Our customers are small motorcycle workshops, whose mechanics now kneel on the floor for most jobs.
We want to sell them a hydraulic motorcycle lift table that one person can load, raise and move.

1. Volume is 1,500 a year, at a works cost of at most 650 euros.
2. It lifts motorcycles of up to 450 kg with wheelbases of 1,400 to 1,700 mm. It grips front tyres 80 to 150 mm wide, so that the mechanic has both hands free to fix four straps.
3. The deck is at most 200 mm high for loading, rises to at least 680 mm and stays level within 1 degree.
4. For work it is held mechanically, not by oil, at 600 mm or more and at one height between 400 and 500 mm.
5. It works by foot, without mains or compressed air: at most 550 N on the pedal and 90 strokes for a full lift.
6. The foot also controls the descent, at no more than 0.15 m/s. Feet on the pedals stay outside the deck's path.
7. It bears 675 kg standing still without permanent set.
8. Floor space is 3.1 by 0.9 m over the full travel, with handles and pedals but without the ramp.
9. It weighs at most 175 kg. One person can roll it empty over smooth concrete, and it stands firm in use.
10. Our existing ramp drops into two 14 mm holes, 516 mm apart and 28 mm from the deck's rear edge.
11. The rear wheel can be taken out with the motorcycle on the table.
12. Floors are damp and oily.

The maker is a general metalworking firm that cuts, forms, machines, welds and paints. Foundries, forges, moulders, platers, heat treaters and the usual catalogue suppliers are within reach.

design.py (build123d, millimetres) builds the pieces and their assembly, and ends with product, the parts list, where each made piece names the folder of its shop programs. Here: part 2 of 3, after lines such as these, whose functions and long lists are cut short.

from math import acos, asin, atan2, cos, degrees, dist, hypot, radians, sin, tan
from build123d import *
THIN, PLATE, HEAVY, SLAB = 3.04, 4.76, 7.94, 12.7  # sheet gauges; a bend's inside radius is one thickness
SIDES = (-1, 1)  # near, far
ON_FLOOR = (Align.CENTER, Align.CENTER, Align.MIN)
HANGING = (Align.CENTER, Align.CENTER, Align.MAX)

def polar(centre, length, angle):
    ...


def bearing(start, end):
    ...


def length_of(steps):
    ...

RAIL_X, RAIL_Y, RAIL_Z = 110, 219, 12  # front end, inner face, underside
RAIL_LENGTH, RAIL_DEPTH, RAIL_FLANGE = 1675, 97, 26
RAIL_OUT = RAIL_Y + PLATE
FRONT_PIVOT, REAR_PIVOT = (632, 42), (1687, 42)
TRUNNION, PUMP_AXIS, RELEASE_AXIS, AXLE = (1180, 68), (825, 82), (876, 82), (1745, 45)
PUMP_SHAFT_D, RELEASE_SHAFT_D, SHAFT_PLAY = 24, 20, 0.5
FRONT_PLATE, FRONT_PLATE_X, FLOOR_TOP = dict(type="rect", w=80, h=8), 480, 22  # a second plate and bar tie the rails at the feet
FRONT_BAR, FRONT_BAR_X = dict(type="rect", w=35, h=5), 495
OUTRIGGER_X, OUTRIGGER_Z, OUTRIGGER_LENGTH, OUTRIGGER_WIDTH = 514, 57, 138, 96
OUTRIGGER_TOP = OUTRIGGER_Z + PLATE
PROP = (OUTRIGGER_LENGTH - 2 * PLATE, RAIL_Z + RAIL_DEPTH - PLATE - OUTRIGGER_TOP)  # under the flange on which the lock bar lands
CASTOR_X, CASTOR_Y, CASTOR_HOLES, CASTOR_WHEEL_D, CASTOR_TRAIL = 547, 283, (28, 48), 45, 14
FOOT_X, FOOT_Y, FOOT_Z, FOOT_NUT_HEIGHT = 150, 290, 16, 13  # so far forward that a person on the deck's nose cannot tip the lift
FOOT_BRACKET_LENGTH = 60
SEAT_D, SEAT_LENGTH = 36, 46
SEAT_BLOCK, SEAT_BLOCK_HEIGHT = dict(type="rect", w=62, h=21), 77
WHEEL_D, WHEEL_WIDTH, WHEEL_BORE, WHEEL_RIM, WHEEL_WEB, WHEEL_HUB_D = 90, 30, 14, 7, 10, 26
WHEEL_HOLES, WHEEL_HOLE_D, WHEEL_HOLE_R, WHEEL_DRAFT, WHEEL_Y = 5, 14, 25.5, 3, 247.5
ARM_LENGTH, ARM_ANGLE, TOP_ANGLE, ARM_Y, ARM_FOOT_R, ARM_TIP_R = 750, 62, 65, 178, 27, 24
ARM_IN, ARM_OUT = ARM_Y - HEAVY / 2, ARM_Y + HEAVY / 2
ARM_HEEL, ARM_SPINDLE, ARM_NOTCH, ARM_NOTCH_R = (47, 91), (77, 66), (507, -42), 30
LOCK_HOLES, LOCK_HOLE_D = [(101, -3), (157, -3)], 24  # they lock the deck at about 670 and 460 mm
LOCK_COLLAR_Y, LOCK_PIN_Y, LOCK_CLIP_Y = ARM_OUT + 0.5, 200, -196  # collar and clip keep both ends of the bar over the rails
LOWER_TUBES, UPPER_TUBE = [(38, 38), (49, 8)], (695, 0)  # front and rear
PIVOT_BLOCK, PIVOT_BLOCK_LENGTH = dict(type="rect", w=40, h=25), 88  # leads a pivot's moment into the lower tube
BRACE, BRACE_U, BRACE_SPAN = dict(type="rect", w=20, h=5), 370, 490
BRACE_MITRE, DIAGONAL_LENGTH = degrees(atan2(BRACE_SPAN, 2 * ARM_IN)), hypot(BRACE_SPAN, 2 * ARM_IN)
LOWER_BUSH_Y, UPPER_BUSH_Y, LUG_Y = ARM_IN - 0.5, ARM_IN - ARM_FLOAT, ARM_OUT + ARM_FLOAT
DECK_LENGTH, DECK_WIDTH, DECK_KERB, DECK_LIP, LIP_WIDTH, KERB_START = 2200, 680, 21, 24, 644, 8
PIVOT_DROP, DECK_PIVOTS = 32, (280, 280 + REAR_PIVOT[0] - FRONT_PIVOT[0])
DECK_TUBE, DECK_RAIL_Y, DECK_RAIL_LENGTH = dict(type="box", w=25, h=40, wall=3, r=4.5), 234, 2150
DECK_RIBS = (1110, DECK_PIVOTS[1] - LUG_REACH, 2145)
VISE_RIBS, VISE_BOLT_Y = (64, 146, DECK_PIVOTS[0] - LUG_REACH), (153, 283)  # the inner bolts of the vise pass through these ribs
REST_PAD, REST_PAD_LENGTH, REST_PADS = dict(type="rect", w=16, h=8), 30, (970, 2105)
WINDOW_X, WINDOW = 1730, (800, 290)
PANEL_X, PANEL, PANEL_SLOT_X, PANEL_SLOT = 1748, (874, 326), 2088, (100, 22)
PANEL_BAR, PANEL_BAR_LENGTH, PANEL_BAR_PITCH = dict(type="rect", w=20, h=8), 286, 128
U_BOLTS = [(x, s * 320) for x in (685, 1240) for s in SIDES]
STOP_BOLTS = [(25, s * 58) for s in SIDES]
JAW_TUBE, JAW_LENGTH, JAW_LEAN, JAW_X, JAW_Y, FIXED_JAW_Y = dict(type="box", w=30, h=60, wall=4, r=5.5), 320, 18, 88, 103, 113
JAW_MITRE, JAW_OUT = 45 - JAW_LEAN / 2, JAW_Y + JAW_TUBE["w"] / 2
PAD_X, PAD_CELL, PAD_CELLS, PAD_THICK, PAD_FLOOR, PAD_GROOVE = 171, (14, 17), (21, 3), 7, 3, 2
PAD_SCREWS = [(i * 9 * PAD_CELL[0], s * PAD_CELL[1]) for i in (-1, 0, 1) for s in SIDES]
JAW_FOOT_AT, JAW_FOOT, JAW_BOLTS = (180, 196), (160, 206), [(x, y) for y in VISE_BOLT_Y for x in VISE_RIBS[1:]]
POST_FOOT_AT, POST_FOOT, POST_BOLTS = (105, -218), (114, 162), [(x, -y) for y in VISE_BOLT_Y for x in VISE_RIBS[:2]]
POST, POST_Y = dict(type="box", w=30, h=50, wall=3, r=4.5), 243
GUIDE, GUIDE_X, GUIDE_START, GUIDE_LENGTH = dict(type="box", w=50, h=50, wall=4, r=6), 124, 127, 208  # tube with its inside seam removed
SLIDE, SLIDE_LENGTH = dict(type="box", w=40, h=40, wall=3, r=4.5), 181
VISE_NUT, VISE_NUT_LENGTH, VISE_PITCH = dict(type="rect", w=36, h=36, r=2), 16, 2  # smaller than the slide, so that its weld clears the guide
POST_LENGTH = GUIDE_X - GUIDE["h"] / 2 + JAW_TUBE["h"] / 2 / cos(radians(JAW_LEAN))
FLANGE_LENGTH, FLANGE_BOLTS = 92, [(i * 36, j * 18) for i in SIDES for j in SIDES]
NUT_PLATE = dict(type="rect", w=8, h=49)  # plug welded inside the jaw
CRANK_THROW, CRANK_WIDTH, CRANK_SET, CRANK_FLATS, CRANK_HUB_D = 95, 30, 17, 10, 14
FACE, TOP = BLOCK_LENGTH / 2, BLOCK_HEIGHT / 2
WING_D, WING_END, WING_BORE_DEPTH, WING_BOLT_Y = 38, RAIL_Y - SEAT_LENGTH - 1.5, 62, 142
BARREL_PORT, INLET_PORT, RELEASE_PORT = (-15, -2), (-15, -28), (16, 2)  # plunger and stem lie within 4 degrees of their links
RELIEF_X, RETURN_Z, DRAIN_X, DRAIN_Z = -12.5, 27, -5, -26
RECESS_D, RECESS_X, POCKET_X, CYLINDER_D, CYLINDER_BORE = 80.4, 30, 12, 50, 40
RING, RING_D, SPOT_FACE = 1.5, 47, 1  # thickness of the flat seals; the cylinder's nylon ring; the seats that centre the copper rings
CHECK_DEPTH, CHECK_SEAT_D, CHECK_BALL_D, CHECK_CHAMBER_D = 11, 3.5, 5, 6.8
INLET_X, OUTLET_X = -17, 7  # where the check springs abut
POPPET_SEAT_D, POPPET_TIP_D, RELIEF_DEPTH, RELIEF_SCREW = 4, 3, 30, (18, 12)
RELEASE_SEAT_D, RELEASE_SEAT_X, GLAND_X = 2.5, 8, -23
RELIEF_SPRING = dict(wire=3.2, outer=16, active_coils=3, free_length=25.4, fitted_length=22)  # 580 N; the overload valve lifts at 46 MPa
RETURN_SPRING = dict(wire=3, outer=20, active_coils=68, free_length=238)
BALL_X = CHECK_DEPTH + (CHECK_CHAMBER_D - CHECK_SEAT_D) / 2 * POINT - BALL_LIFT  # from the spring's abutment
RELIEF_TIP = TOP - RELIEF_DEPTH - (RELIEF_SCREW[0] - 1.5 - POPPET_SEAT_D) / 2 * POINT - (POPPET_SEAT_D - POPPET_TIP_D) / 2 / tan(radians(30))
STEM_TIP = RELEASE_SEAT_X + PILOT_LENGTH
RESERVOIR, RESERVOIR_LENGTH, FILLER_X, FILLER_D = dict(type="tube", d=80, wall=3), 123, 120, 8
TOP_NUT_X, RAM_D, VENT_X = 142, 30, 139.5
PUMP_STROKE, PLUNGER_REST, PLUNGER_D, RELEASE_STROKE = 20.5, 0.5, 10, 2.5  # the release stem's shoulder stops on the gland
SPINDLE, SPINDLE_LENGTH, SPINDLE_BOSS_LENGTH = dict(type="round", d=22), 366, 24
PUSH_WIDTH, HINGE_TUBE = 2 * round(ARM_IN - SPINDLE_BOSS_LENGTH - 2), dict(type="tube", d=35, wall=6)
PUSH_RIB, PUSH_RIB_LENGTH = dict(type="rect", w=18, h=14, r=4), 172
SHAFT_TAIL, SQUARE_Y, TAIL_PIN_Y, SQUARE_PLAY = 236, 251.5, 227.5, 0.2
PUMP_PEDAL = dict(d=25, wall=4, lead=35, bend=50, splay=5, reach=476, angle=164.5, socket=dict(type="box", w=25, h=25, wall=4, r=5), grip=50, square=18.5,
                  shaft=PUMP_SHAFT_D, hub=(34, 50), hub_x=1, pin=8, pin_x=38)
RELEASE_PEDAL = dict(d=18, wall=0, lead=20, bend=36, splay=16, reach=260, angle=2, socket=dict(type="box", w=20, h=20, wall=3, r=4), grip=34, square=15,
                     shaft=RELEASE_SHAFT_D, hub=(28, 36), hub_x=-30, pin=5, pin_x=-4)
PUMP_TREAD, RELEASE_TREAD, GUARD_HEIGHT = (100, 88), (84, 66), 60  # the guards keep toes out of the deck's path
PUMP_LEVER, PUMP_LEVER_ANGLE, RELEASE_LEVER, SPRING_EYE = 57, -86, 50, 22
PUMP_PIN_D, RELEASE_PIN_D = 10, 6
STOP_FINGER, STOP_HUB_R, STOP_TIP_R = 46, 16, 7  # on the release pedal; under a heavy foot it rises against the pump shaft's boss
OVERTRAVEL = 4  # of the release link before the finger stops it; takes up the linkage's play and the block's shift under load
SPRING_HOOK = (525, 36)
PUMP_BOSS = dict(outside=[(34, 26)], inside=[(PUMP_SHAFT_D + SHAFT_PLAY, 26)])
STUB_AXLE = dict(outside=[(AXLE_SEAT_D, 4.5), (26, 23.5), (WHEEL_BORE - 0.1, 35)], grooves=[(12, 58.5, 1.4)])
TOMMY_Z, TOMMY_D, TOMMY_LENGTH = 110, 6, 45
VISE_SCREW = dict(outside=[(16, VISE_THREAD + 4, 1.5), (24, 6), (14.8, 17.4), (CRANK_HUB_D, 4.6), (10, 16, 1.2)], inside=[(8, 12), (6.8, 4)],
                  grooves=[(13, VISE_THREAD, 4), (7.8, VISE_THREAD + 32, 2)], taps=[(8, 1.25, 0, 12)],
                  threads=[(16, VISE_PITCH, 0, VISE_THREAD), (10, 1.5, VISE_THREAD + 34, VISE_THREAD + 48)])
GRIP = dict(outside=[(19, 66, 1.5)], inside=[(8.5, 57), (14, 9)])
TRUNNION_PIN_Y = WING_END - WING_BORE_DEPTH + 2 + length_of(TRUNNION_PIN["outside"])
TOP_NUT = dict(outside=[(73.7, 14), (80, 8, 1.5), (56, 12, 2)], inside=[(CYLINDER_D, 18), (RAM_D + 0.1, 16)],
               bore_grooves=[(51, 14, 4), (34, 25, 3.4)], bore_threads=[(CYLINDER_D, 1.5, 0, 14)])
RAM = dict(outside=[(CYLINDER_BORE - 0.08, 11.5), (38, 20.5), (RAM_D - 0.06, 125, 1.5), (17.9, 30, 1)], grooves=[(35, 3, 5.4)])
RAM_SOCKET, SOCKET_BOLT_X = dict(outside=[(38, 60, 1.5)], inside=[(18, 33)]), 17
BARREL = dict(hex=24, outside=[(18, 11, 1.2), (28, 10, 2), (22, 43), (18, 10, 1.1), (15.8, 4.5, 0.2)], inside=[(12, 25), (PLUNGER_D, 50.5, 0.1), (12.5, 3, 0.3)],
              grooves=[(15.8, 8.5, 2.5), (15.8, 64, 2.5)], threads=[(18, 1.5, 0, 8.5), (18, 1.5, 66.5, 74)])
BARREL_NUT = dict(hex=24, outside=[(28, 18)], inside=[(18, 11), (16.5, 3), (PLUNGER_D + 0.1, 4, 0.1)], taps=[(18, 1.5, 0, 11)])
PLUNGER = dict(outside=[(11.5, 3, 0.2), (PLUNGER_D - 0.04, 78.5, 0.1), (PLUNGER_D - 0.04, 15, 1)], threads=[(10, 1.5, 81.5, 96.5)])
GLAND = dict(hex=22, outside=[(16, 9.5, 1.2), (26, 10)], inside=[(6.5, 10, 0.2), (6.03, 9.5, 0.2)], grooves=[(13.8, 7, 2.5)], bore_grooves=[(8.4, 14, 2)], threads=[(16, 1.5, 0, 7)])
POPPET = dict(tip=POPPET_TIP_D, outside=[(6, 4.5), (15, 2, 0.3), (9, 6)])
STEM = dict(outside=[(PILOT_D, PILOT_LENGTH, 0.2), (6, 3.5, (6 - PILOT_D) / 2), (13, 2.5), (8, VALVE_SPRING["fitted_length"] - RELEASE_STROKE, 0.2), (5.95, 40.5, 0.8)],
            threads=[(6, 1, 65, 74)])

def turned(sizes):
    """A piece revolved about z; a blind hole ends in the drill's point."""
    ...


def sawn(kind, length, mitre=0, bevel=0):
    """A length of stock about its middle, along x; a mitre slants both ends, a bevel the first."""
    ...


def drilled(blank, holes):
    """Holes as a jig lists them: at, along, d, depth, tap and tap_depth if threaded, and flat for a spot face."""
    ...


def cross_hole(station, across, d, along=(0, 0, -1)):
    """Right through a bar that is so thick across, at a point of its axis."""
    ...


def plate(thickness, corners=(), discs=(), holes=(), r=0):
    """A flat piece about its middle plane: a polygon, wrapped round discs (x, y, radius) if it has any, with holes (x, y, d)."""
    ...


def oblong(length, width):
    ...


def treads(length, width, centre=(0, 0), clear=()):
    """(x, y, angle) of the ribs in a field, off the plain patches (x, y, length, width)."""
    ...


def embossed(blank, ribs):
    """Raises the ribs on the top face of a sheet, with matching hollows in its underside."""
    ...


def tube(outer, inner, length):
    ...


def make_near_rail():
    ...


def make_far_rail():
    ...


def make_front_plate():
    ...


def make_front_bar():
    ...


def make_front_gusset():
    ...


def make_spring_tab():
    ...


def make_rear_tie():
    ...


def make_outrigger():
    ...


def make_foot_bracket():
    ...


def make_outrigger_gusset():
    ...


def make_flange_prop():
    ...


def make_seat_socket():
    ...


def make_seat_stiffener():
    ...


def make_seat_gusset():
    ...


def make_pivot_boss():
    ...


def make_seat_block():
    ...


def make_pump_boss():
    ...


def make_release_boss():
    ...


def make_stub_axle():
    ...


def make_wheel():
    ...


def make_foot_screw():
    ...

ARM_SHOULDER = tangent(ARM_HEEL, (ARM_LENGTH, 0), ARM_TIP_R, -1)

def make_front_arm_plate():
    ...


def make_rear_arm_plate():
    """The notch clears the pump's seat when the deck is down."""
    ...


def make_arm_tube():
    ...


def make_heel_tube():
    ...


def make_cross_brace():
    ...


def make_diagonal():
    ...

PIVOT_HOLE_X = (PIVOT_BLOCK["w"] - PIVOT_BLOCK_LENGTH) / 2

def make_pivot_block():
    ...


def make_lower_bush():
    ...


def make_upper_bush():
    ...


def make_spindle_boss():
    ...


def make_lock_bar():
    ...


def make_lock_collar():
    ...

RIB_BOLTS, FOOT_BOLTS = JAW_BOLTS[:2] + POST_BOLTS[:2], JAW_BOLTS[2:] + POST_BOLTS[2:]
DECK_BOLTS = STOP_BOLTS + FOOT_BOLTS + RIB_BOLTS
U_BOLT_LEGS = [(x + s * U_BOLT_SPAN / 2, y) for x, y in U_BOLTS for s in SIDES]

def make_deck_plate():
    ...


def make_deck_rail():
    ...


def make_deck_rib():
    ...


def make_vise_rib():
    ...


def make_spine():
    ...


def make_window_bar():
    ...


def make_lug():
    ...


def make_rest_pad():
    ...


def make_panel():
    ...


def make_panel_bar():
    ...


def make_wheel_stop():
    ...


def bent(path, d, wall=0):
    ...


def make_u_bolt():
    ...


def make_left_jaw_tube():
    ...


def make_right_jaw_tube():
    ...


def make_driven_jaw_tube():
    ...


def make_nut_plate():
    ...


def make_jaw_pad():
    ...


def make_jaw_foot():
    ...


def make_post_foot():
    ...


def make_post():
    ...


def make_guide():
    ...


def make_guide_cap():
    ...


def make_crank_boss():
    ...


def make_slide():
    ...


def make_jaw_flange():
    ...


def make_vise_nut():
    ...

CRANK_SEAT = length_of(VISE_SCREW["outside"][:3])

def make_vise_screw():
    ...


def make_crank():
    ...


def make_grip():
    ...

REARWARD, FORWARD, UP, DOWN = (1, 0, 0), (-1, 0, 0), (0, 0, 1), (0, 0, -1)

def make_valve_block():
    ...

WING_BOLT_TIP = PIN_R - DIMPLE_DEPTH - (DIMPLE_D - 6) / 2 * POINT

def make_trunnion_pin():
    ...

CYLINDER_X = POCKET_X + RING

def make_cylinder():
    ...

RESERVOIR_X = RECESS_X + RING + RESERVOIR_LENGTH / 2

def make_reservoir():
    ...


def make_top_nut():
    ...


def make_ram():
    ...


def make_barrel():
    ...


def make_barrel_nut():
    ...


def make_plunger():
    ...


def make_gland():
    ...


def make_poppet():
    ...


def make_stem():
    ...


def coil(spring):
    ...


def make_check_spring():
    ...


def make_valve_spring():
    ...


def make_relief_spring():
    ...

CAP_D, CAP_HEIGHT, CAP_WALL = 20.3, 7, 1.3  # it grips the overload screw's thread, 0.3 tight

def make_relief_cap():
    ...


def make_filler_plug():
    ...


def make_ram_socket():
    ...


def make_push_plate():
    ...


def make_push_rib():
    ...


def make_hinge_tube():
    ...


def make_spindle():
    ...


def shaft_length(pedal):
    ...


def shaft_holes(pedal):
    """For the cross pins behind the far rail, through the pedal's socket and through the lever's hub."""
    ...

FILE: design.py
def pedal_shaft(pedal):
    with BuildPart() as piece:
        add(sawn(dict(d=pedal["shaft"]), shaft_length(pedal)))
        with BuildSketch(Plane.YZ.offset(shaft_length(pedal) / 2)):
            Circle(pedal["shaft"])
            Rectangle(pedal["square"], pedal["square"], mode=Mode.SUBTRACT)
        extrude(amount=4 - pedal["grip"], mode=Mode.SUBTRACT)
    return drilled(piece.part, shaft_holes(pedal))


def make_pump_shaft():
    return pedal_shaft(PUMP_PEDAL)


def make_release_shaft():
    return pedal_shaft(RELEASE_PEDAL)


def hub_sizes(pedal):
    return dict(outside=[pedal["hub"]], inside=[(pedal["shaft"] + 0.2, pedal["hub"][1])])


def hub_hole(pedal):
    return [cross_hole((0, 0, pedal["pin_x"] - pedal["hub_x"]), pedal["hub"][0], pedal["pin"], (0, -1, 0))]


def make_pump_hub():
    return drilled(turned(hub_sizes(PUMP_PEDAL)), hub_hole(PUMP_PEDAL))


def make_release_hub():
    return drilled(turned(hub_sizes(RELEASE_PEDAL)), hub_hole(RELEASE_PEDAL))


def socket_bore(pedal):
    return dict(type="rect", w=pedal["square"] + SQUARE_PLAY, h=pedal["square"] + SQUARE_PLAY)


def socket_hole(pedal):
    """The pin is loose in it, so that the square takes the torque."""
    return [cross_hole((0, 0, 0), pedal["socket"]["h"], 5.5)]


def pedal_socket(pedal):
    with BuildPart() as piece:
        add(sawn(pedal["socket"], pedal["grip"]))
        add(sawn(socket_bore(pedal), pedal["grip"]), mode=Mode.SUBTRACT)
    return drilled(piece.part, socket_hole(pedal))


def make_pump_socket():
    return pedal_socket(PUMP_PEDAL)


def make_release_socket():
    return pedal_socket(RELEASE_PEDAL)


def pedal_corner(pedal):
    """x at which the pedal's two straights would meet."""
    return pedal["lead"] + pedal["bend"] * tan(radians(45 - pedal["splay"] / 2))


def pedal_arm(pedal):
    corner = (pedal_corner(pedal), 0)
    with BuildLine(Plane.XZ) as path:
        FilletPolyline((0, 0), corner, polar(corner, pedal["reach"], 90 - pedal["splay"]), radius=pedal["bend"])
    return bent(path.wire(), pedal["d"], pedal["wall"])


def make_pump_pedal():
    return pedal_arm(PUMP_PEDAL)


def make_release_pedal():
    return pedal_arm(RELEASE_PEDAL)


def make_pump_tread():
    return embossed(plate(THIN, oblong(*PUMP_TREAD)), treads(*PUMP_TREAD))


def make_release_tread():
    return embossed(plate(THIN, oblong(*RELEASE_TREAD)), treads(*RELEASE_TREAD))


def make_pump_guard():
    return plate(THIN, oblong(PUMP_TREAD[0], GUARD_HEIGHT), r=4)


def make_release_guard():
    return plate(THIN, oblong(RELEASE_TREAD[0], GUARD_HEIGHT), r=4)


def lever(thickness, length, hub, tip, holes):
    flank = degrees(asin((hub - tip) / length))
    corners = [polar(*arc, s * (90 - flank)) for *arc, s in (((0, 0), hub, -1), ((length, 0), tip, -1), ((length, 0), tip, 1), ((0, 0), hub, 1))]
    return plate(thickness, corners, [(0, 0, hub), (length, 0, tip)], [(x, 0, d + 0.3) for x, d in holes])


def make_pump_lever():
    return lever(PLATE, PUMP_LEVER, 23, 12, [(0, PUMP_PEDAL["hub"][0]), (PUMP_LEVER, PUMP_PIN_D)])


def make_release_lever():
    return lever(PLATE, RELEASE_LEVER, 20, 10, [(0, RELEASE_PEDAL["hub"][0]), (RELEASE_LEVER, RELEASE_PIN_D)])


def make_release_stop():
    return lever(SLAB, STOP_FINGER, STOP_HUB_R, STOP_TIP_R, [(0, RELEASE_SHAFT_D + 0.1)])


FRONT_TOP, REAR_TOP = (polar(pivot, ARM_LENGTH, 180 - ARM_ANGLE) for pivot in (FRONT_PIVOT, REAR_PIVOT))
LOW_ANGLE = degrees(asin((RAIL_Z + RAIL_DEPTH + REST_PAD["h"] + DECK_TUBE["h"] + THIN - PIVOT_DROP - REAR_PIVOT[1]) / ARM_LENGTH))


def spindle_at(angle):
    return polar(polar(REAR_PIVOT, ARM_SPINDLE[0], 180 - angle), ARM_SPINDLE[1], 90 - angle)


RAM_TILT, RAM_REACH = bearing(TRUNNION, spindle_at(ARM_ANGLE)), dist(TRUNNION, spindle_at(ARM_ANGLE))
RAM_RESERVE = dist(TRUNNION, spindle_at(TOP_ANGLE)) - RAM_REACH
RAM_X = TOP_NUT_X + TOP_NUT["inside"][0][1] - length_of(RAM["outside"][:2]) - RAM_RESERVE

SOCKET_X = RAM_X + length_of(RAM["outside"][:3])
PUSH_X = SOCKET_X + length_of(RAM_SOCKET["outside"])
PUSH_LENGTH = RAM_REACH - PUSH_X - HINGE_TUBE["d"] / 2
BARREL_X = -FACE + SPOT_FACE - RING + BARREL["outside"][0][1]
BARREL_END = BARREL_X - length_of(BARREL["outside"])
BARREL_NUT_X = BARREL_END + length_of(BARREL_NUT["inside"][:2])
PLUNGER_X = BARREL_X - BARREL["inside"][0][1] + PLUNGER["outside"][0][1] + PLUNGER_REST
PUMP_CLEVIS_X, PUMP_CLEVIS = BARREL_NUT_X - length_of(BARREL_NUT["outside"]) - PUMP_STROKE, 40
RELEASE_CLEVIS_X, RELEASE_CLEVIS = STEM_TIP - STEM["threads"][0][2], 36
PLUNGER_PIN = polar(polar(TRUNNION, PUMP_CLEVIS_X - PUMP_CLEVIS, RAM_TILT), BARREL_PORT[1], RAM_TILT + 90)
STEM_PIN = polar(polar(TRUNNION, RELEASE_CLEVIS_X - RELEASE_CLEVIS, RAM_TILT), RELEASE_PORT[1], RAM_TILT + 90)

PUMP_PIN, RELEASE_PIN = polar(PUMP_AXIS, PUMP_LEVER, PUMP_LEVER_ANGLE), polar(RELEASE_AXIS, RELEASE_LEVER, -90)
SPRING_END = polar(PUMP_PIN, -SPRING_EYE, bearing(PUMP_PIN, PLUNGER_PIN))
RELEASE_LINK, STEM_OPEN = dist(RELEASE_PIN, STEM_PIN), polar(STEM_PIN, -RELEASE_STROKE - OVERTRAVEL, RAM_TILT)
STEM_SPAN = dist(RELEASE_AXIS, STEM_OPEN)
RELEASE_TURN = degrees(acos((RELEASE_LEVER ** 2 + STEM_SPAN ** 2 - RELEASE_LINK ** 2) / (2 * RELEASE_LEVER * STEM_SPAN))) - bearing(RELEASE_AXIS, STEM_OPEN) - 90
STOP_ANGLE = 180 + RELEASE_TURN + degrees(asin((STOP_HUB_R + PUMP_BOSS["outside"][0][0] / 2) / dist(PUMP_AXIS, RELEASE_AXIS)) - asin((STOP_HUB_R - STOP_TIP_R) / STOP_FINGER))
HOOK_REACH = 1.25  # from the middle of a hole to the middle of the hook's wire
RETURN_SPRING["fitted_length"] = dist(SPRING_HOOK, SPRING_END) - 2 * HOOK_REACH


def link(thickness, length, nose, pin, eyes=()):
    return plate(thickness, [(-nose, -10), (length, -10), (length, 10), (-nose, 10)], [(-nose, 0, 10), (length, 0, 10)],
                 [(0, 0, pin + 0.3), (length, 0, pin + 0.3), *eyes])


def make_pump_link():
    return link(HEAVY, dist(PUMP_PIN, PLUNGER_PIN), SPRING_EYE, PUMP_PIN_D, [(-SPRING_EYE, 0, 8)])


def make_release_link():
    return link(PLATE, RELEASE_LINK, 0, RELEASE_PIN_D)


def make_return_spring():
    wire, length = RETURN_SPRING["wire"], RETURN_SPRING["fitted_length"]
    r = (RETURN_SPRING["outer"] - wire) / 2
    with BuildPart() as piece:
        with Locations((0, 0, 2 * r - wire)):
            add(coil({**RETURN_SPRING, "fitted_length": length - 4 * r + 2 * wire}))
        with Locations(*[Location((0, 0, z), (90, 0, 0)) for z in (r, length - r)]):
            Torus(r, wire / 2)
        Box(4 * r, 4 * r, length, align=ON_FLOOR, mode=Mode.INTERSECT)
    return piece.part


# ---------------------------------------------------------------- bought parts
HEXAGON = {6: (10, 4, 5.2), 8: (13, 5.3, 6.8), 10: (16, 6.4, 8.4), 12: (18, 7.5, 10.8), 16: (24, 10, FOOT_NUT_HEIGHT)}  # flats, head, nut
PIN_HEAD = 2
WASHER = {8: (24, 8.4, 2), 10: (20, 10.5, 2), 12: (24, 13, 2.5)}
LOCK_WASHER = (21.1, 12.2, 2.5)


def hexagon(flats, height):
    return turned(dict(hex=flats, outside=[(flats * 1.16, height, flats * 0.08)]))


def make_bolt(d, length):
    with BuildPart() as piece:
        add(hexagon(*HEXAGON[d][:2]))
        Cylinder(d / 2, length, align=HANGING)
    return piece.part


def make_nut(d):
    with BuildPart() as piece:
        add(hexagon(HEXAGON[d][0], HEXAGON[d][2]))
        Hole(d / 2)
    return piece.part


def make_lock_nut(d):
    with BuildPart() as piece:
        add(make_nut(d))
        with Locations((0, 0, HEXAGON[d][2])):
            add(tube(1.5 * d, d, 0.3 * d))
    return piece.part


def make_socket_screw(d, length, head=0):
    """ISO 4762, or ISO 4026 if it has no head."""
    with BuildPart() as piece:
        Cylinder(d / 2, length, align=HANGING)
        if head:
            Cylinder(head / 2, d, align=ON_FLOOR)
        with BuildSketch(Plane.XY.offset(d if head else 0)):
            RegularPolygon(d * (0.375 if head else 0.25), 6, major_radius=False)
        extrude(amount=-0.4 * min(d, length), mode=Mode.SUBTRACT)
    return piece.part


def make_pad_screw():
    with BuildPart() as piece:
        Cylinder(4, 3.1, align=ON_FLOOR)
        fillet(piece.edges().group_by(Axis.Z)[-1], 1.6)
        Cylinder(2, 8, align=HANGING)
        with BuildSketch(Plane.XY.offset(3.1)):
            Rectangle(4.6, 1)
            Rectangle(1, 4.6)
        extrude(amount=-2, mode=Mode.SUBTRACT)
    return piece.part


def make_clip(groove, outer, thickness):
    with BuildPart() as piece:
        add(tube(outer, groove, thickness))
        with BuildSketch():
            Polygon((0, 0), (0.6 * outer, 0.9 * outer), (-0.6 * outer, 0.9 * outer), align=None)
        extrude(amount=thickness, mode=Mode.SUBTRACT)
    return piece.part


def make_o_ring(bore, cord):
    with BuildPart() as piece:
        Torus((bore + cord) / 2, cord / 2)
    return piece.part


def make_r_clip():
    with BuildLine() as path:
        FilletPolyline((-20, 0), (42, 0), (42, 15), (9, 10.2), (0, 15), (-9, 10.2), (-20, 17), radius=5)
    return bent(path.wire(), 3)


def make_backup_ring(outer, inner, thickness):
    with BuildPart() as piece:
        add(tube(outer, inner, thickness))
        Box(outer, 0.3, 3, align=(Align.MIN, Align.CENTER, Align.CENTER), mode=Mode.SUBTRACT)
    return piece.part


def make_ball():
    with BuildPart() as piece:
        Sphere(CHECK_BALL_D / 2)
    return piece.part


def make_clevis(d, reach):
    """DIN 71752."""
    with BuildPart() as piece:
        with Locations((0, 0, 1.5 * d)):
            Box(2 * d, 2 * d, reach - 0.25 * d, align=ON_FLOOR)
        fillet(piece.edges().filter_by(Axis.Y).group_by(Axis.Z)[-1], 0.7 * d)
        add(tube(1.75 * d, d, 1.5 * d))
        Cylinder(d / 2, 2 * d, align=ON_FLOOR, mode=Mode.SUBTRACT)
        with Locations((0, 0, 2 * d)):
            Box(2 * d, d + 0.3, reach, align=ON_FLOOR, mode=Mode.SUBTRACT)
        with Locations(Location((0, 0, reach), (90, 0, 0))):
            Hole(d / 2 + 0.03)
    return piece.part


def make_clevis_pin(d, grip, clip):
    return turned(dict(outside=[(d + 4, PIN_HEAD), (d, grip + clip + 1.8)], grooves=[(d - 2, PIN_HEAD + grip, clip + 0.05)]))


def make_tube_plug():
    """Hollow, with three thin ribs that stand larger than the tube's bore."""
    def outline(x, inset):
        return Plane.YZ.offset(x) * RectangleRounded(JAW_TUBE["w"] - 2 * inset, JAW_TUBE["h"] - 2 * inset, JAW_TUBE["r"] - inset)

    wall = JAW_TUBE["wall"]
    head, neck, hollow, ribs = outline(0, 0), outline(-11, wall + 0.2), outline(-11, wall + 1.2), [outline(x, wall - 0.2) for x in (-9, -6, -3)]
    with BuildPart() as piece:
        extrude(head, 3)
        chamfer(piece.edges().group_by(Axis.X)[-1], 1)
        extrude(neck, 11)
        for rib in ribs:
            extrude(rib, 1)
        extrude(hollow, 12.9, mode=Mode.SUBTRACT)
    return piece.part


def make_pedal_plug():
    """Three thin ribs stand larger than the tube's bore."""
    bore = PUMP_PEDAL["d"] - 2 * PUMP_PEDAL["wall"]
    neck, rib = (bore - 0.4, 2), (bore + 0.4, 1)
    with BuildPart() as piece:
        add(turned(dict(outside=[neck, rib] * 3 + [neck, (PUMP_PEDAL["d"] - 0.5, 1.5)])))
        Cylinder(bore / 2 - 1.2, 11.3, align=ON_FLOOR, mode=Mode.SUBTRACT)
    return piece.part


def make_castor_plate():
    with BuildPart() as piece:
        with BuildSketch():
            RectangleRounded(CASTOR_HOLES[0] + 15, CASTOR_HOLES[1] + 15, 6)
            with Locations(*oblong(*CASTOR_HOLES)):
                Circle(3.3, mode=Mode.SUBTRACT)
        extrude(amount=-2)
        Cylinder(15, 5, align=HANGING)
    return piece.part


CASTOR_AXLE_Z = CASTOR_WHEEL_D / 2 - OUTRIGGER_Z


def make_castor_fork():
    with BuildPart() as piece:
        with BuildSketch(Plane.XZ):
            Polygon((-13, -7), (-13, -14), (CASTOR_TRAIL - 6.4, CASTOR_AXLE_Z - 2.8), (CASTOR_TRAIL + 7, CASTOR_AXLE_Z), (17, -7), align=None)
            with Locations((CASTOR_TRAIL, CASTOR_AXLE_Z)):
                Circle(7)
        extrude(amount=12.5, both=True)
        with Locations((0, 0, -9)):
            Box(OUTRIGGER_Z, 21, OUTRIGGER_Z, align=HANGING, mode=Mode.SUBTRACT)
        with Locations((0, 0, -5)):
            Cylinder(17, 4, align=HANGING)
        with Locations(Location((CASTOR_TRAIL, 0, CASTOR_AXLE_Z), (90, 0, 0))):
            Cylinder(3, 28)
    return piece.part


def make_castor_wheel():
    return turned(dict(outside=[(CASTOR_WHEEL_D, 20, 2.5)], inside=[(6.2, 20)]))


def copies(name, *numbers):
    return [f"{name}-{n}" for n in numbers]


def series(name, last, first=1):
    return copies(name, *range(first, last + 1))


def thread_list(sizes):
    return [{"male": kind == "threads", "d": d, "pitch": pitch, "from": [0, 0, start], "to": [0, 0, end]}
            for kind in ("threads", "bore_threads", "taps") for d, pitch, start, end in sizes.get(kind, [])]


if __name__ == "__main__":
    def at(point, y=0):
        return (point[0], y, point[1])

    def upright(point, y=0, angle=0):
        """A flat piece standing along the lift, its x rising at an angle."""
        return Pos(at(point, y)) * Rot(90, 0, 0) * Rot(0, 0, angle)

    def outward(point, y, side):
        """z across the lift, away from its middle."""
        return Pos(at(point, side * y)) * Rot(-90 * side, 0, 0)

    def inward(point, y, side):
        return outward(point, y, side) * FLIP

    def arm_frame(pivot):
        return Plane(at(pivot), at(polar((0, 0), 1, 180 - ARM_ANGLE)), (0, 1, 0)).location

    def pedal_frame(axis, pedal):
        return Plane(at(axis), (0, -1, 0), at(polar((0, 0), 1, pedal["angle"]))).location

    def aft(x, port=(0, 0)):
        return PUMP * Pos(x, *port) * Rot(0, 90, 0)

    def fore(x, port):
        return PUMP * Pos(x, *port) * Rot(0, -90, 0)

    def on_screw(y):
        return UPRIGHT * Pos(GUIDE_X, y, 0) * Rot(-90, 0, 0)

    def pedal_end(frame, pedal):
        return frame * Pos(SQUARE_Y + pedal["grip"] + pedal_corner(pedal), 0, 0) * Rot(0, pedal["splay"], 0) * Pos(0, 0, pedal["reach"])

    def tread_place(frame, pedal, up, size):
        return pedal_end(frame, pedal) * Plane((0, up * (pedal["d"] + THIN) / 2, -size[0] / 8), (0, 0, 1), (0, up, 0)).location

    def guard_place(frame, pedal, up, size):
        """Upright on the tread's inner edge."""
        return tread_place(frame, pedal, up, size) * Pos(0, up * (THIN - size[1]) / 2, (THIN + GUARD_HEIGHT) / 2) * Rot(90, 0, 0)

    FLIP, ACROSS, ON_END = Rot(180, 0, 0), Rot(0, 0, 90), Rot(0, -90, 0)
    ARMS = [arm_frame(pivot) for pivot in (FRONT_PIVOT, REAR_PIVOT)]
    HEELS = [arm * Rot(0, 0, bearing((0, 0), place)) for arm, place in zip(ARMS, LOWER_TUBES)]
    BRACE_SLOPE = bearing(ARM_HEEL, ARM_SHOULDER)
    BRACES = [arm * Pos(BRACE_U, ARM_HEEL[1] + (BRACE_U - ARM_HEEL[0]) * tan(radians(BRACE_SLOPE))) * Rot(0, 0, BRACE_SLOPE) * Rot(-90, 0, 0) for arm in ARMS]
    DECK = Pos(FRONT_TOP[0] - DECK_PIVOTS[0], 0, FRONT_TOP[1] + PIVOT_DROP)
    SILL = DECK * Pos(JAW_X, 0, HEAVY + JAW_TUBE["h"] / 2)
    UPRIGHT = SILL * Rot(0, -90 - JAW_LEAN, 0) * FLIP
    JAWS = [frame * Pos(JAW_LENGTH / 2, y, 0) for frame, y in ((SILL, FIXED_JAW_Y), (UPRIGHT, -FIXED_JAW_Y), (SILL, -JAW_Y), (UPRIGHT, JAW_Y))]
    PADS = [jaw * Pos(PAD_X - JAW_LENGTH / 2, s * JAW_TUBE["w"] / 2, 0) * Rot(-90 * s, 0, 0) for jaw, s in zip(JAWS, (-1, 1, 1, -1))]
    NUT_Y, GUIDE_END = JAW_OUT + HEAVY + SLIDE_LENGTH, GUIDE_START + GUIDE_LENGTH
    SCREW_Y = GUIDE_END - length_of(VISE_SCREW["outside"][:2])
    CRANK_TURN = Rot(0, 0, 186 - JAW_LEAN)
    CRANK = on_screw(SCREW_Y + CRANK_SEAT + PLATE / 2) * CRANK_TURN
    HANDLE = CRANK * Pos(CRANK_THROW, 0, CRANK_SET + PLATE / 2)
    PUMP = Pos(at(TRUNNION)) * Rot(0, -RAM_TILT, 0)
    BOTTOM_PORTS = [PUMP * Pos(x, port[0], -TOP) * FLIP for x, port in ((RELIEF_X, BARREL_PORT), (DRAIN_X, RELEASE_PORT))]
    RELIEF = PUMP * Pos(RELIEF_X, BARREL_PORT[0], RELIEF_TIP)
    POPPET_COLLAR = RELIEF * Pos(0, 0, length_of(POPPET["outside"][:2]))
    RELIEF_TOP = POPPET_COLLAR * Pos(0, 0, RELIEF_SPRING["fitted_length"] + RELIEF_SCREW[1])
    HINGE, LOCK = PUMP * Pos(RAM_REACH, 0, 0), ARMS[0] * Pos(*LOCK_HOLES[0]) * Rot(0, 0, -45)
    PEDALS = [(pedal_frame(PUMP_AXIS, PUMP_PEDAL), PUMP_PEDAL), (pedal_frame(RELEASE_AXIS, RELEASE_PEDAL), RELEASE_PEDAL)]
    SHAFTS = [frame * Pos(shaft_length(pedal) / 2 - SHAFT_TAIL, 0, 0) for frame, pedal in PEDALS]
    HUBS = [frame * Pos(pedal["hub_x"], 0, 0) * Rot(0, 90, 0) for frame, pedal in PEDALS]
    HUB_PINS = [frame * Pos(pedal["pin_x"], 0, 0) * Rot(-90, 0, 0) for frame, pedal in PEDALS]
    SOCKETS = [frame * Pos(SQUARE_Y + pedal["grip"] / 2, 0, 0) for frame, pedal in PEDALS]
    PEDAL_ARMS = [frame * Pos(SQUARE_Y + pedal["grip"], 0, 0) for frame, pedal in PEDALS]
    CASTORS = [Pos(CASTOR_X, s * CASTOR_Y, OUTRIGGER_Z) for s in SIDES]
    FEET = [Pos(FOOT_X, s * FOOT_Y, FOOT_Z) * Rot(0, 0, 55) for s in SIDES]
    LOWER, UPPER = ([(pivot, s) for pivot in pivots for s in SIDES] for pivots in ((FRONT_PIVOT, REAR_PIVOT), (FRONT_TOP, REAR_TOP)))
    BOLT_SEATS = [DECK * Pos(*bolt, PLATE if bolt in STOP_BOLTS else HEAVY) for bolt in DECK_BOLTS]
    BOLT_HEADS = [seat * Pos(0, 0, WASHER[10][2]) for seat in BOLT_SEATS]
    RIB_SEATS = [DECK * Pos(*bolt, -THIN - DECK_TUBE["h"]) * FLIP for bolt in RIB_BOLTS]
    UNDER_DECK = DECK * Pos(0, 0, -THIN - PANEL_BAR["h"] / 2)
    NUT_SEATS = [outward(pivot, y, s) for pivots, y in ((LOWER, RAIL_OUT + WASHER[12][2]), (UPPER, LUG_Y + HEAVY)) for pivot, s in pivots]
    PUMP_Y, RELEASE_Y, PUMP_GRIP, RELEASE_GRIP = BARREL_PORT[0], RELEASE_PORT[0], 20.4, 12.4
    PUMP_PINS = [outward(pin, PUMP_Y - half - PIN_HEAD, 1) for pin, half in ((PUMP_PIN, 10.1), (PLUNGER_PIN, 10.1))]
    RELEASE_PINS = [inward(pin, RELEASE_Y + half + PIN_HEAD, 1) for pin, half in ((RELEASE_PIN, 9), (STEM_PIN, 6.1))]
    SPRING = upright(SPRING_HOOK, PUMP_Y, bearing(SPRING_HOOK, SPRING_END)) * Pos(HOOK_REACH, 0, 0) * Rot(0, 90, 0)

    def many(piece, places):
        return [place * piece for place in places]

    assembly = Compound(children=[
        Pos(RAIL_X, -RAIL_Y, RAIL_Z) * make_near_rail(),  # Near rail-1
        Pos(RAIL_X, RAIL_Y, RAIL_Z) * make_far_rail(),  # Far rail-1
        *many(make_front_plate(), [Pos(x, 0, FLOOR_TOP - FRONT_PLATE["h"] / 2) * ACROSS for x in (FRONT_PLATE_X, FOOT_X)]),  # Front plate
        *many(make_front_bar(), [Pos(x, 0, FLOOR_TOP + FRONT_BAR["h"] / 2) * ACROSS for x in (FRONT_BAR_X, FOOT_X)]),  # Front bar
        *many(make_front_gusset(), [Pos(x, s * RAIL_Y, FLOOR_TOP + FRONT_BAR["h"]) * Rot(90, -90 * s, 0) for x in (FRONT_BAR_X - 5, FOOT_X) for s in SIDES]),  # Front gusset
        upright((SPRING_HOOK[0], FLOOR_TOP + FRONT_BAR["h"]), PUMP_Y) * make_spring_tab(),  # Spring tab-1
        Pos(RAIL_X + RAIL_LENGTH - 2, 0, RAIL_Z + 2 * PLATE) * ACROSS * make_rear_tie(),  # Rear tie-1
        *many(make_outrigger(), [Pos(OUTRIGGER_X, s * (RAIL_OUT + OUTRIGGER_WIDTH / 2), OUTRIGGER_Z + PLATE / 2) * Rot(90 - 90 * s, 0, 0) for s in SIDES]),  # Outrigger

        *many(make_foot_bracket(), [Pos(FOOT_X, s * (RAIL_OUT + OUTRIGGER_WIDTH / 2), OUTRIGGER_Z + PLATE / 2) * Rot(90 - 90 * s, 0, 0) for s in SIDES]),  # Foot bracket
        *many(make_outrigger_gusset(), [Pos(x + e * (length - PLATE) / 2, s * RAIL_OUT, OUTRIGGER_TOP) * Rot(90, 90 * s, 0)
                                        for x, length in ((OUTRIGGER_X, OUTRIGGER_LENGTH), (FOOT_X, FOOT_BRACKET_LENGTH)) for s in SIDES for e in SIDES]),  # Outrigger gusset
        *many(make_flange_prop(), [upright((OUTRIGGER_X, OUTRIGGER_TOP + PROP[1] / 2), s * (RAIL_OUT + PLATE + SLAB / 2)) for s in SIDES]),  # Flange prop
        *many(make_nut(16), [Pos(FOOT_X, s * FOOT_Y, OUTRIGGER_Z) * FLIP for s in SIDES]),  # Foot nut
        *many(make_seat_socket(), [inward(TRUNNION, RAIL_Y, s) for s in SIDES]),  # Seat socket
        *many(make_seat_stiffener(), [Plane(at((TRUNNION[0] + e * SEAT_D / 2, TRUNNION[1]), s * RAIL_Y), (e, 0, 0), (0, 0, -e * s)).location for s in SIDES for e in SIDES]),  # Seat stiffener
        *many(make_seat_gusset(), [Pos(TRUNNION[0], s * RAIL_Y, TRUNNION[1] + SEAT_D / 2) * Rot(90, -90 * s, 0) for s in SIDES]),  # Seat gusset
        *many(make_pivot_boss(), [inward(pivot, RAIL_Y, s) for pivot, s in LOWER]),  # Pivot boss
        *many(make_seat_block(), [Plane((TRUNNION[0], s * (RAIL_OUT + SEAT_BLOCK["h"] / 2), RAIL_Z + RAIL_DEPTH / 2), DOWN, (0, s, 0)).location for s in SIDES]),  # Seat block
        outward(PUMP_AXIS, RAIL_OUT, -1) * make_pump_boss(),  # Pump boss-1
        outward(RELEASE_AXIS, RAIL_OUT, -1) * make_release_boss(),  # Release boss-1
        *many(make_stub_axle(), [outward(AXLE, RAIL_OUT - STUB_AXLE["outside"][0][1], s) for s in SIDES]),  # Stub axle
        *many(make_wheel(), [outward(AXLE, WHEEL_Y + WHEEL_WIDTH / 2, s) * Rot(0, 0, 18) for s in SIDES]),  # Wheel

        *many(make_clip(12, 23, 1.3), [outward(AXLE, WHEEL_Y + WHEEL_WIDTH + 0.3, s) * Rot(0, 0, 90 - 90 * s) for s in SIDES]),  # Wheel clip
        *many(make_castor_plate(), CASTORS),  # Castor plate
        *many(make_castor_fork(), CASTORS),  # Castor fork
        *many(make_castor_wheel(), [castor * Pos(CASTOR_TRAIL, 10, CASTOR_AXLE_Z) * Rot(90, 0, 0) for castor in CASTORS]),  # Castor wheel
        *many(make_bolt(6, 16), [castor * Pos(*hole, -2) * FLIP for castor in CASTORS for hole in oblong(*CASTOR_HOLES)]),  # Castor bolt
        *many(make_nut(6), [castor * Pos(*hole, PLATE) for castor in CASTORS for hole in oblong(*CASTOR_HOLES)]),  # Castor nut
        *many(make_foot_screw(), FEET),  # Foot screw
        *many(tube(TOMMY_D, 3.6, TOMMY_LENGTH), [foot * Pos(-TOMMY_LENGTH / 2, 0, TOMMY_Z) * Rot(0, 90, 0) for foot in FEET]),  # Tommy bar

        *many(make_front_arm_plate(), [ARMS[0] * Pos(0, 0, s * ARM_Y) for s in SIDES]),  # Front arm plate
        *many(make_rear_arm_plate(), [ARMS[1] * Pos(0, 0, s * ARM_Y) for s in SIDES]),  # Rear arm plate
        *many(make_arm_tube(), [arm * Pos(*UPPER_TUBE) * ON_END for arm in ARMS]),  # Arm tube
        *many(make_heel_tube(), [arm * Pos(*place) * ON_END for arm, place in zip(ARMS, LOWER_TUBES)]),  # Heel tube
        *many(make_spindle_boss(), [ARMS[1] * Pos(*ARM_SPINDLE, s * (ARM_IN - SPINDLE_BOSS_LENGTH / 2) - SPINDLE_BOSS_LENGTH / 2) for s in SIDES]),  # Spindle boss
        *many(make_cross_brace(), [frame * Pos(0, 0, -BRACE["h"] / 2) * ACROSS for frame in BRACES]),  # Cross brace
        *many(make_diagonal(), [frame * Pos(0, 0, (s / 2 - 2) * BRACE["h"]) * Rot(90 + 90 * s, 0, 0) * Rot(0, 0, 90 - BRACE_MITRE) for frame in BRACES for s in SIDES]),  # Diagonal
        *many(make_pivot_block(), [frame * Pos(-PIVOT_HOLE_X, 0, s * (ARM_OUT + PIVOT_BLOCK["h"] / 2)) for frame in HEELS for s in SIDES]),  # Pivot block
        *many(make_lower_bush(), [outward(pivot, LOWER_BUSH_Y, s) for pivot, s in LOWER]),  # Lower bush
        *many(make_upper_bush(), [outward(pivot, UPPER_BUSH_Y, s) for pivot, s in UPPER]),  # Upper bush
        *many(tube(*WASHER[12]), [inward(pivot, y, s) for pivots, y in ((LOWER, LOWER_BUSH_Y), (UPPER, UPPER_BUSH_Y)) for pivot, s in pivots]),  # Pivot washer
        *many(tube(*WASHER[12]), [outward(pivot, RAIL_OUT, s) for pivot, s in LOWER]),  # Pivot washer
        *many(tube(*LOCK_WASHER), NUT_SEATS),  # Lock washer
        *many(make_bolt(12, 70), [inward(pivot, LOWER_BUSH_Y - WASHER[12][2], s) for pivot, s in LOWER]),  # Lower bolt
        *many(make_bolt(12, 40), [inward(pivot, UPPER_BUSH_Y - WASHER[12][2], s) for pivot, s in UPPER]),  # Upper bolt
        *many(make_nut(12), [seat * Pos(0, 0, LOCK_WASHER[2]) for seat in NUT_SEATS]),  # Pivot nut
        LOCK * ON_END * make_lock_bar(),  # Lock bar-1
        LOCK * Pos(0, 0, LOCK_COLLAR_Y) * make_lock_collar(),  # Lock collar-1
        LOCK * Pos(15, 0, LOCK_PIN_Y) * ON_END * tube(4, 2.4, 30),  # Lock pin-1
        LOCK * Pos(0, 0, LOCK_CLIP_Y) * make_r_clip(),  # Lock clip-1

        DECK * make_deck_plate(),  # Deck plate-1
        *many(make_deck_rail(), [DECK * Pos(KERB_START + DECK_RAIL_LENGTH / 2, s * DECK_RAIL_Y, -THIN - DECK_TUBE["h"] / 2) for s in SIDES]),  # Deck rail
        *many(make_deck_rib(), [DECK * Pos(x, 0, -THIN - DECK_TUBE["h"] / 2) * ACROSS for x in DECK_RIBS]),  # Deck rib
        *many(make_vise_rib(), [DECK * Pos(x, 0, -THIN - DECK_TUBE["h"] / 2) * ACROSS for x in VISE_RIBS]),  # Vise rib
        UNDER_DECK * Pos((VISE_RIBS[2] + DECK_RIBS[0]) / 2, 0, 0) * make_spine(),  # Spine-1
        *many(make_window_bar(), [UNDER_DECK * Pos(WINDOW_X, s * (WINDOW[1] + PANEL_BAR["w"]) / 2, 0) for s in SIDES]),  # Window bar
        *many(make_lug(), [upright(pivot, s * (LUG_Y + HEAVY / 2)) for pivot, s in UPPER]),  # Lug
        *many(make_rest_pad(), [DECK * Pos(x, s * DECK_RAIL_Y, -THIN - DECK_TUBE["h"] - REST_PAD["h"] / 2) for x in REST_PADS for s in SIDES]),  # Rest pad
        DECK * Pos(PANEL_X, 0, 0) * make_panel(),  # Panel-1
        *many(make_panel_bar(), [DECK * Pos(WINDOW_X + (i - 3) * PANEL_BAR_PITCH, 0, -PANEL_BAR["h"] / 2) * ACROSS for i in range(7)]),  # Panel bar
        UNDER_DECK * Pos(WINDOW_X - (WINDOW[0] + PANEL_BAR["w"]) / 2, 0, 0) * ACROSS * make_panel_bar(),  # Panel bar-8
        DECK * make_wheel_stop(),  # Wheel stop-1
        *many(make_u_bolt(), [DECK * Pos(*place) for place in U_BOLTS]),  # U bolt
        *many(make_nut(8), [DECK * Pos(*leg) * face for face in (Pos(), Pos(0, 0, -THIN) * FLIP) for leg in U_BOLT_LEGS]),  # U bolt nut
        *many(tube(*WASHER[10]), BOLT_SEATS + RIB_SEATS),  # Deck washer
        *many(make_bolt(10, 20), BOLT_HEADS[:2]),  # Stop bolt
        *many(make_bolt(10, 25), BOLT_HEADS[2:6]),  # Foot bolt
        *many(make_bolt(10, 65), BOLT_HEADS[6:]),  # Rib bolt
        *many(make_nut(10), [DECK * Pos(*bolt, -THIN) * FLIP for bolt in STOP_BOLTS + FOOT_BOLTS]),  # Deck nut
        *many(make_nut(10), [seat * Pos(0, 0, WASHER[10][2]) for seat in RIB_SEATS]),  # Deck nut

        JAWS[0] * make_left_jaw_tube(),  # Left jaw tube-1
        *many(make_right_jaw_tube(), JAWS[1:3]),  # Right jaw tube
        JAWS[3] * make_driven_jaw_tube(),  # Driven jaw tube-1
        UPRIGHT * Pos(GUIDE_X, JAW_OUT - JAW_TUBE["wall"] - NUT_PLATE["w"] / 2, 0) * make_nut_plate(),  # Nut plate-1
        *many(make_tube_plug(), [jaw * Pos(JAW_LENGTH / 2, 0, 0) for jaw in JAWS]),  # Tube plug
        *many(make_jaw_pad(), PADS),  # Jaw pad
        *many(make_pad_screw(), [pad * Pos(*hole, PAD_FLOOR) for pad in PADS for hole in PAD_SCREWS]),  # Pad screw
        DECK * Pos(*JAW_FOOT_AT, HEAVY / 2) * make_jaw_foot(),  # Jaw foot-1
        DECK * Pos(*POST_FOOT_AT, HEAVY / 2) * make_post_foot(),  # Post foot-1
        UPRIGHT * Pos(GUIDE_X - (GUIDE["h"] + POST_LENGTH) / 2, POST_Y, 0) * make_post(),  # Post-1
        on_screw(GUIDE_START + GUIDE_LENGTH / 2) * ON_END * make_guide(),  # Guide-1
        on_screw(GUIDE_END + PLATE / 2) * make_guide_cap(),  # Guide cap-1
        on_screw(GUIDE_END + PLATE) * make_crank_boss(),  # Crank boss-1
        on_screw(JAW_OUT + HEAVY / 2) * make_jaw_flange(),  # Jaw flange-1
        *many(make_bolt(6, 20), [on_screw(JAW_OUT + HEAVY) * Pos(*hole) for hole in FLANGE_BOLTS]),  # Flange bolt
        on_screw(JAW_OUT + HEAVY + SLIDE_LENGTH / 2) * ON_END * make_slide(),  # Slide-1
        on_screw(NUT_Y + VISE_NUT_LENGTH / 2) * ON_END * make_vise_nut(),  # Vise nut-1
        on_screw(SCREW_Y) * CRANK_TURN * make_vise_screw(),  # Vise screw-1
        on_screw(SCREW_Y) * FLIP * tube(*WASHER[8]),  # Stop washer-1
        on_screw(SCREW_Y - WASHER[8][2]) * FLIP * make_bolt(8, 12),  # Lock bolt-1
        CRANK * make_crank(),  # Crank-1
        CRANK * Pos(0, 0, PLATE / 2) * tube(*WASHER[10]),  # Crank washer-1
        CRANK * Pos(0, 0, PLATE / 2 + WASHER[10][2]) * make_lock_nut(10),  # Crank nut-1
        *many(make_nut(8), [HANDLE, HANDLE * Pos(0, 0, -PLATE) * FLIP]),  # Grip nut
        HANDLE * Pos(0, 0, HEXAGON[8][2] + 0.5) * make_grip(),  # Grip-1
        HANDLE * Pos(0, 0, HEXAGON[8][2] + 1 + GRIP["inside"][0][1]) * make_socket_screw(8, 80, 13),  # Grip screw-1

        PUMP * make_valve_block(),  # Valve block-1
        *many(make_trunnion_pin(), [PUMP * Plane((0, s * TRUNNION_PIN_Y, 0), UP, (0, -s, 0)).location for s in SIDES]),  # Trunnion pin
        *many(make_bolt(6, 12), [PUMP * Pos(0, s * WING_BOLT_Y, WING_BOLT_TIP + 12) for s in SIDES]),  # Wing bolt
        aft(POCKET_X) * tube(RING_D, CYLINDER_BORE, RING),  # Cylinder ring-1
        aft(CYLINDER_X) * ACROSS * ACROSS * make_cylinder(),  # Cylinder-1
        *many(tube(RESERVOIR["d"], RESERVOIR["d"] - 2 * RESERVOIR["wall"], RING), [aft(x) for x in (RECESS_X, RESERVOIR_X + RESERVOIR_LENGTH / 2)]),  # Reservoir ring
        PUMP * Pos(RESERVOIR_X, 0, 0) * make_reservoir(),  # Reservoir-1
        PUMP * Pos(FILLER_X, 0, RESERVOIR["d"] / 2) * make_filler_plug(),  # Filler plug-1
        aft(TOP_NUT_X) * make_top_nut(),  # Top nut-1
        aft(TOP_NUT_X + TOP_NUT["bore_grooves"][1][1] + 1.7) * make_o_ring(29.5, 2.5),  # Rod seal-1
        aft(RAM_X) * make_ram(),  # Ram-1
        aft(RAM_X + RAM["grooves"][0][1] + 2) * make_o_ring(35, 3),  # Ram seal-1
        aft(RAM_X + RAM["grooves"][0][1] + 4) * make_backup_ring(CYLINDER_BORE, RAM["grooves"][0][0], 1.4),  # Backup ring-1
        *many(make_ball(), [aft(INLET_X + BALL_X, INLET_PORT), aft(OUTLET_X - BALL_X, BARREL_PORT)]),  # Ball

        *many(make_check_spring(), [aft(INLET_X, INLET_PORT), fore(OUTLET_X, BARREL_PORT)]),  # Check spring
        fore(-FACE, INLET_PORT) * tube(12, 8.2, 1),  # Plug ring-1
        fore(-FACE - 1, INLET_PORT) * make_socket_screw(8, 16, 13),  # Inlet plug-1
        aft(RECESS_X - 6, INLET_PORT) * tube(5.2, 4.6, 20),  # Strainer-1
        *many(tube(10, 6.2, 1), BOTTOM_PORTS),  # Bottom ring
        *many(make_bolt(6, 8), [port * Pos(0, 0, 1) for port in BOTTOM_PORTS]),  # Bottom plug
        aft(OUTLET_X, BARREL_PORT) * tube(8, 4, 5),  # Hollow screw-1
        RELIEF * make_poppet(),  # Poppet-1
        POPPET_COLLAR * make_relief_spring(),  # Relief spring-1
        aft(GLAND_X, RELEASE_PORT) * make_valve_spring(),  # Valve spring-1
        RELIEF_TOP * make_socket_screw(*RELIEF_SCREW),  # Relief screw-1
        RELIEF_TOP * Pos(0, 0, 0.3 + CAP_WALL - CAP_HEIGHT) * make_relief_cap(),  # Relief cap-1
        fore(SPOT_FACE - FACE, BARREL_PORT) * tube(22, 18.2, RING),  # Barrel ring-1
        fore(BARREL_X, BARREL_PORT) * make_barrel(),  # Barrel-1
        fore(BARREL_NUT_X, BARREL_PORT) * make_barrel_nut(),  # Barrel nut-1
        fore(PLUNGER_X, BARREL_PORT) * make_plunger(),  # Plunger-1
        aft(BARREL_END + 2, BARREL_PORT) * make_o_ring(PLUNGER_D, 1.5),  # Plunger seal-1

        aft(BARREL_END, BARREL_PORT) * make_backup_ring(BARREL["inside"][2][0], PLUNGER_D, 1),  # Plunger ring-1
        fore(PUMP_CLEVIS_X, BARREL_PORT) * make_clevis(PUMP_PIN_D, PUMP_CLEVIS),  # Pump clevis-1
        fore(STEM_TIP, RELEASE_PORT) * make_stem(),  # Stem-1
        fore(SPOT_FACE - FACE, RELEASE_PORT) * tube(20, 16.2, RING),  # Gland ring-1
        fore(GLAND_X, RELEASE_PORT) * make_gland(),  # Gland-1
        fore(GLAND_X - GLAND["bore_grooves"][0][1] - 1, RELEASE_PORT) * make_o_ring(5.5, 1.5),  # Stem seal-1
        fore(RELEASE_CLEVIS_X, RELEASE_PORT) * make_clevis(RELEASE_PIN_D, RELEASE_CLEVIS),  # Release clevis-1
        aft(SOCKET_X) * make_ram_socket(),  # Ram socket-1
        PUMP * Pos(SOCKET_X + SOCKET_BOLT_X, 0, RAM["outside"][3][0] / 2 + 12) * make_bolt(8, 12),  # Lock bolt-2
        PUMP * Pos(PUSH_X, 0, 0) * make_push_plate(),  # Push plate-1
        *many(make_push_rib(), [PUMP * Pos(PUSH_X + PUSH_RIB_LENGTH / 2, 0, s * (HEAVY + PUSH_RIB["h"]) / 2) for s in SIDES]),  # Push rib
        HINGE * ACROSS * make_hinge_tube(),  # Hinge tube-1
        HINGE * ACROSS * make_spindle(),  # Spindle-1
        HINGE * Pos(0, 0, HINGE_TUBE["d"] / 2) * make_bolt(8, 45),  # Spindle screw-1
        HINGE * FLIP * Pos(0, 0, HINGE_TUBE["d"] / 2) * make_lock_nut(8),  # Spindle nut-1

        SHAFTS[0] * make_pump_shaft(),  # Pump shaft-1
        SHAFTS[1] * make_release_shaft(),  # Release shaft-1
        HUBS[0] * make_pump_hub(),  # Pump hub-1
        HUBS[1] * make_release_hub(),  # Release hub-1
        HUB_PINS[0] * Pos(0, 0, -16) * tube(8, 5, 32),  # Hub pin-1
        *many(make_pump_lever(), [upright(PUMP_AXIS, PUMP_Y + s * (10 - PLATE / 2), PUMP_LEVER_ANGLE) for s in SIDES]),  # Pump lever
        upright(RELEASE_AXIS, RELEASE_Y + PLATE + 1, -90) * make_release_lever(),  # Release lever-1
        upright(PUMP_PIN, PUMP_Y, bearing(PUMP_PIN, PLUNGER_PIN)) * make_pump_link(),  # Pump link-1
        upright(RELEASE_PIN, RELEASE_Y, bearing(RELEASE_PIN, STEM_PIN)) * make_release_link(),  # Release link-1
        *many(make_clevis_pin(PUMP_PIN_D, PUMP_GRIP, 1), PUMP_PINS),  # Pump pin
        *many(make_clip(8, 16, 1), [pin * Pos(0, 0, PIN_HEAD + PUMP_GRIP) for pin in PUMP_PINS]),  # Pump clip
        *many(make_clevis_pin(RELEASE_PIN_D, RELEASE_GRIP, 0.7), RELEASE_PINS),  # Release pin
        *many(make_clip(4, 9, 0.7), [pin * Pos(0, 0, PIN_HEAD + RELEASE_GRIP) for pin in RELEASE_PINS]),  # Release clip
        SPRING * make_return_spring(),  # Return spring-1
        *many(tube(5, 3, 32), [frame * Pos(-TAIL_PIN_Y, 0, -16) for frame, _ in PEDALS] + [HUB_PINS[1] * Pos(0, 0, -16)]),  # Shaft pin
        *many(tube(5, 3, 24), [socket * Pos(0, 0, -12) for socket in SOCKETS]),  # Pedal pin
        SOCKETS[0] * make_pump_socket(),  # Pump socket-1
        SOCKETS[1] * make_release_socket(),  # Release socket-1
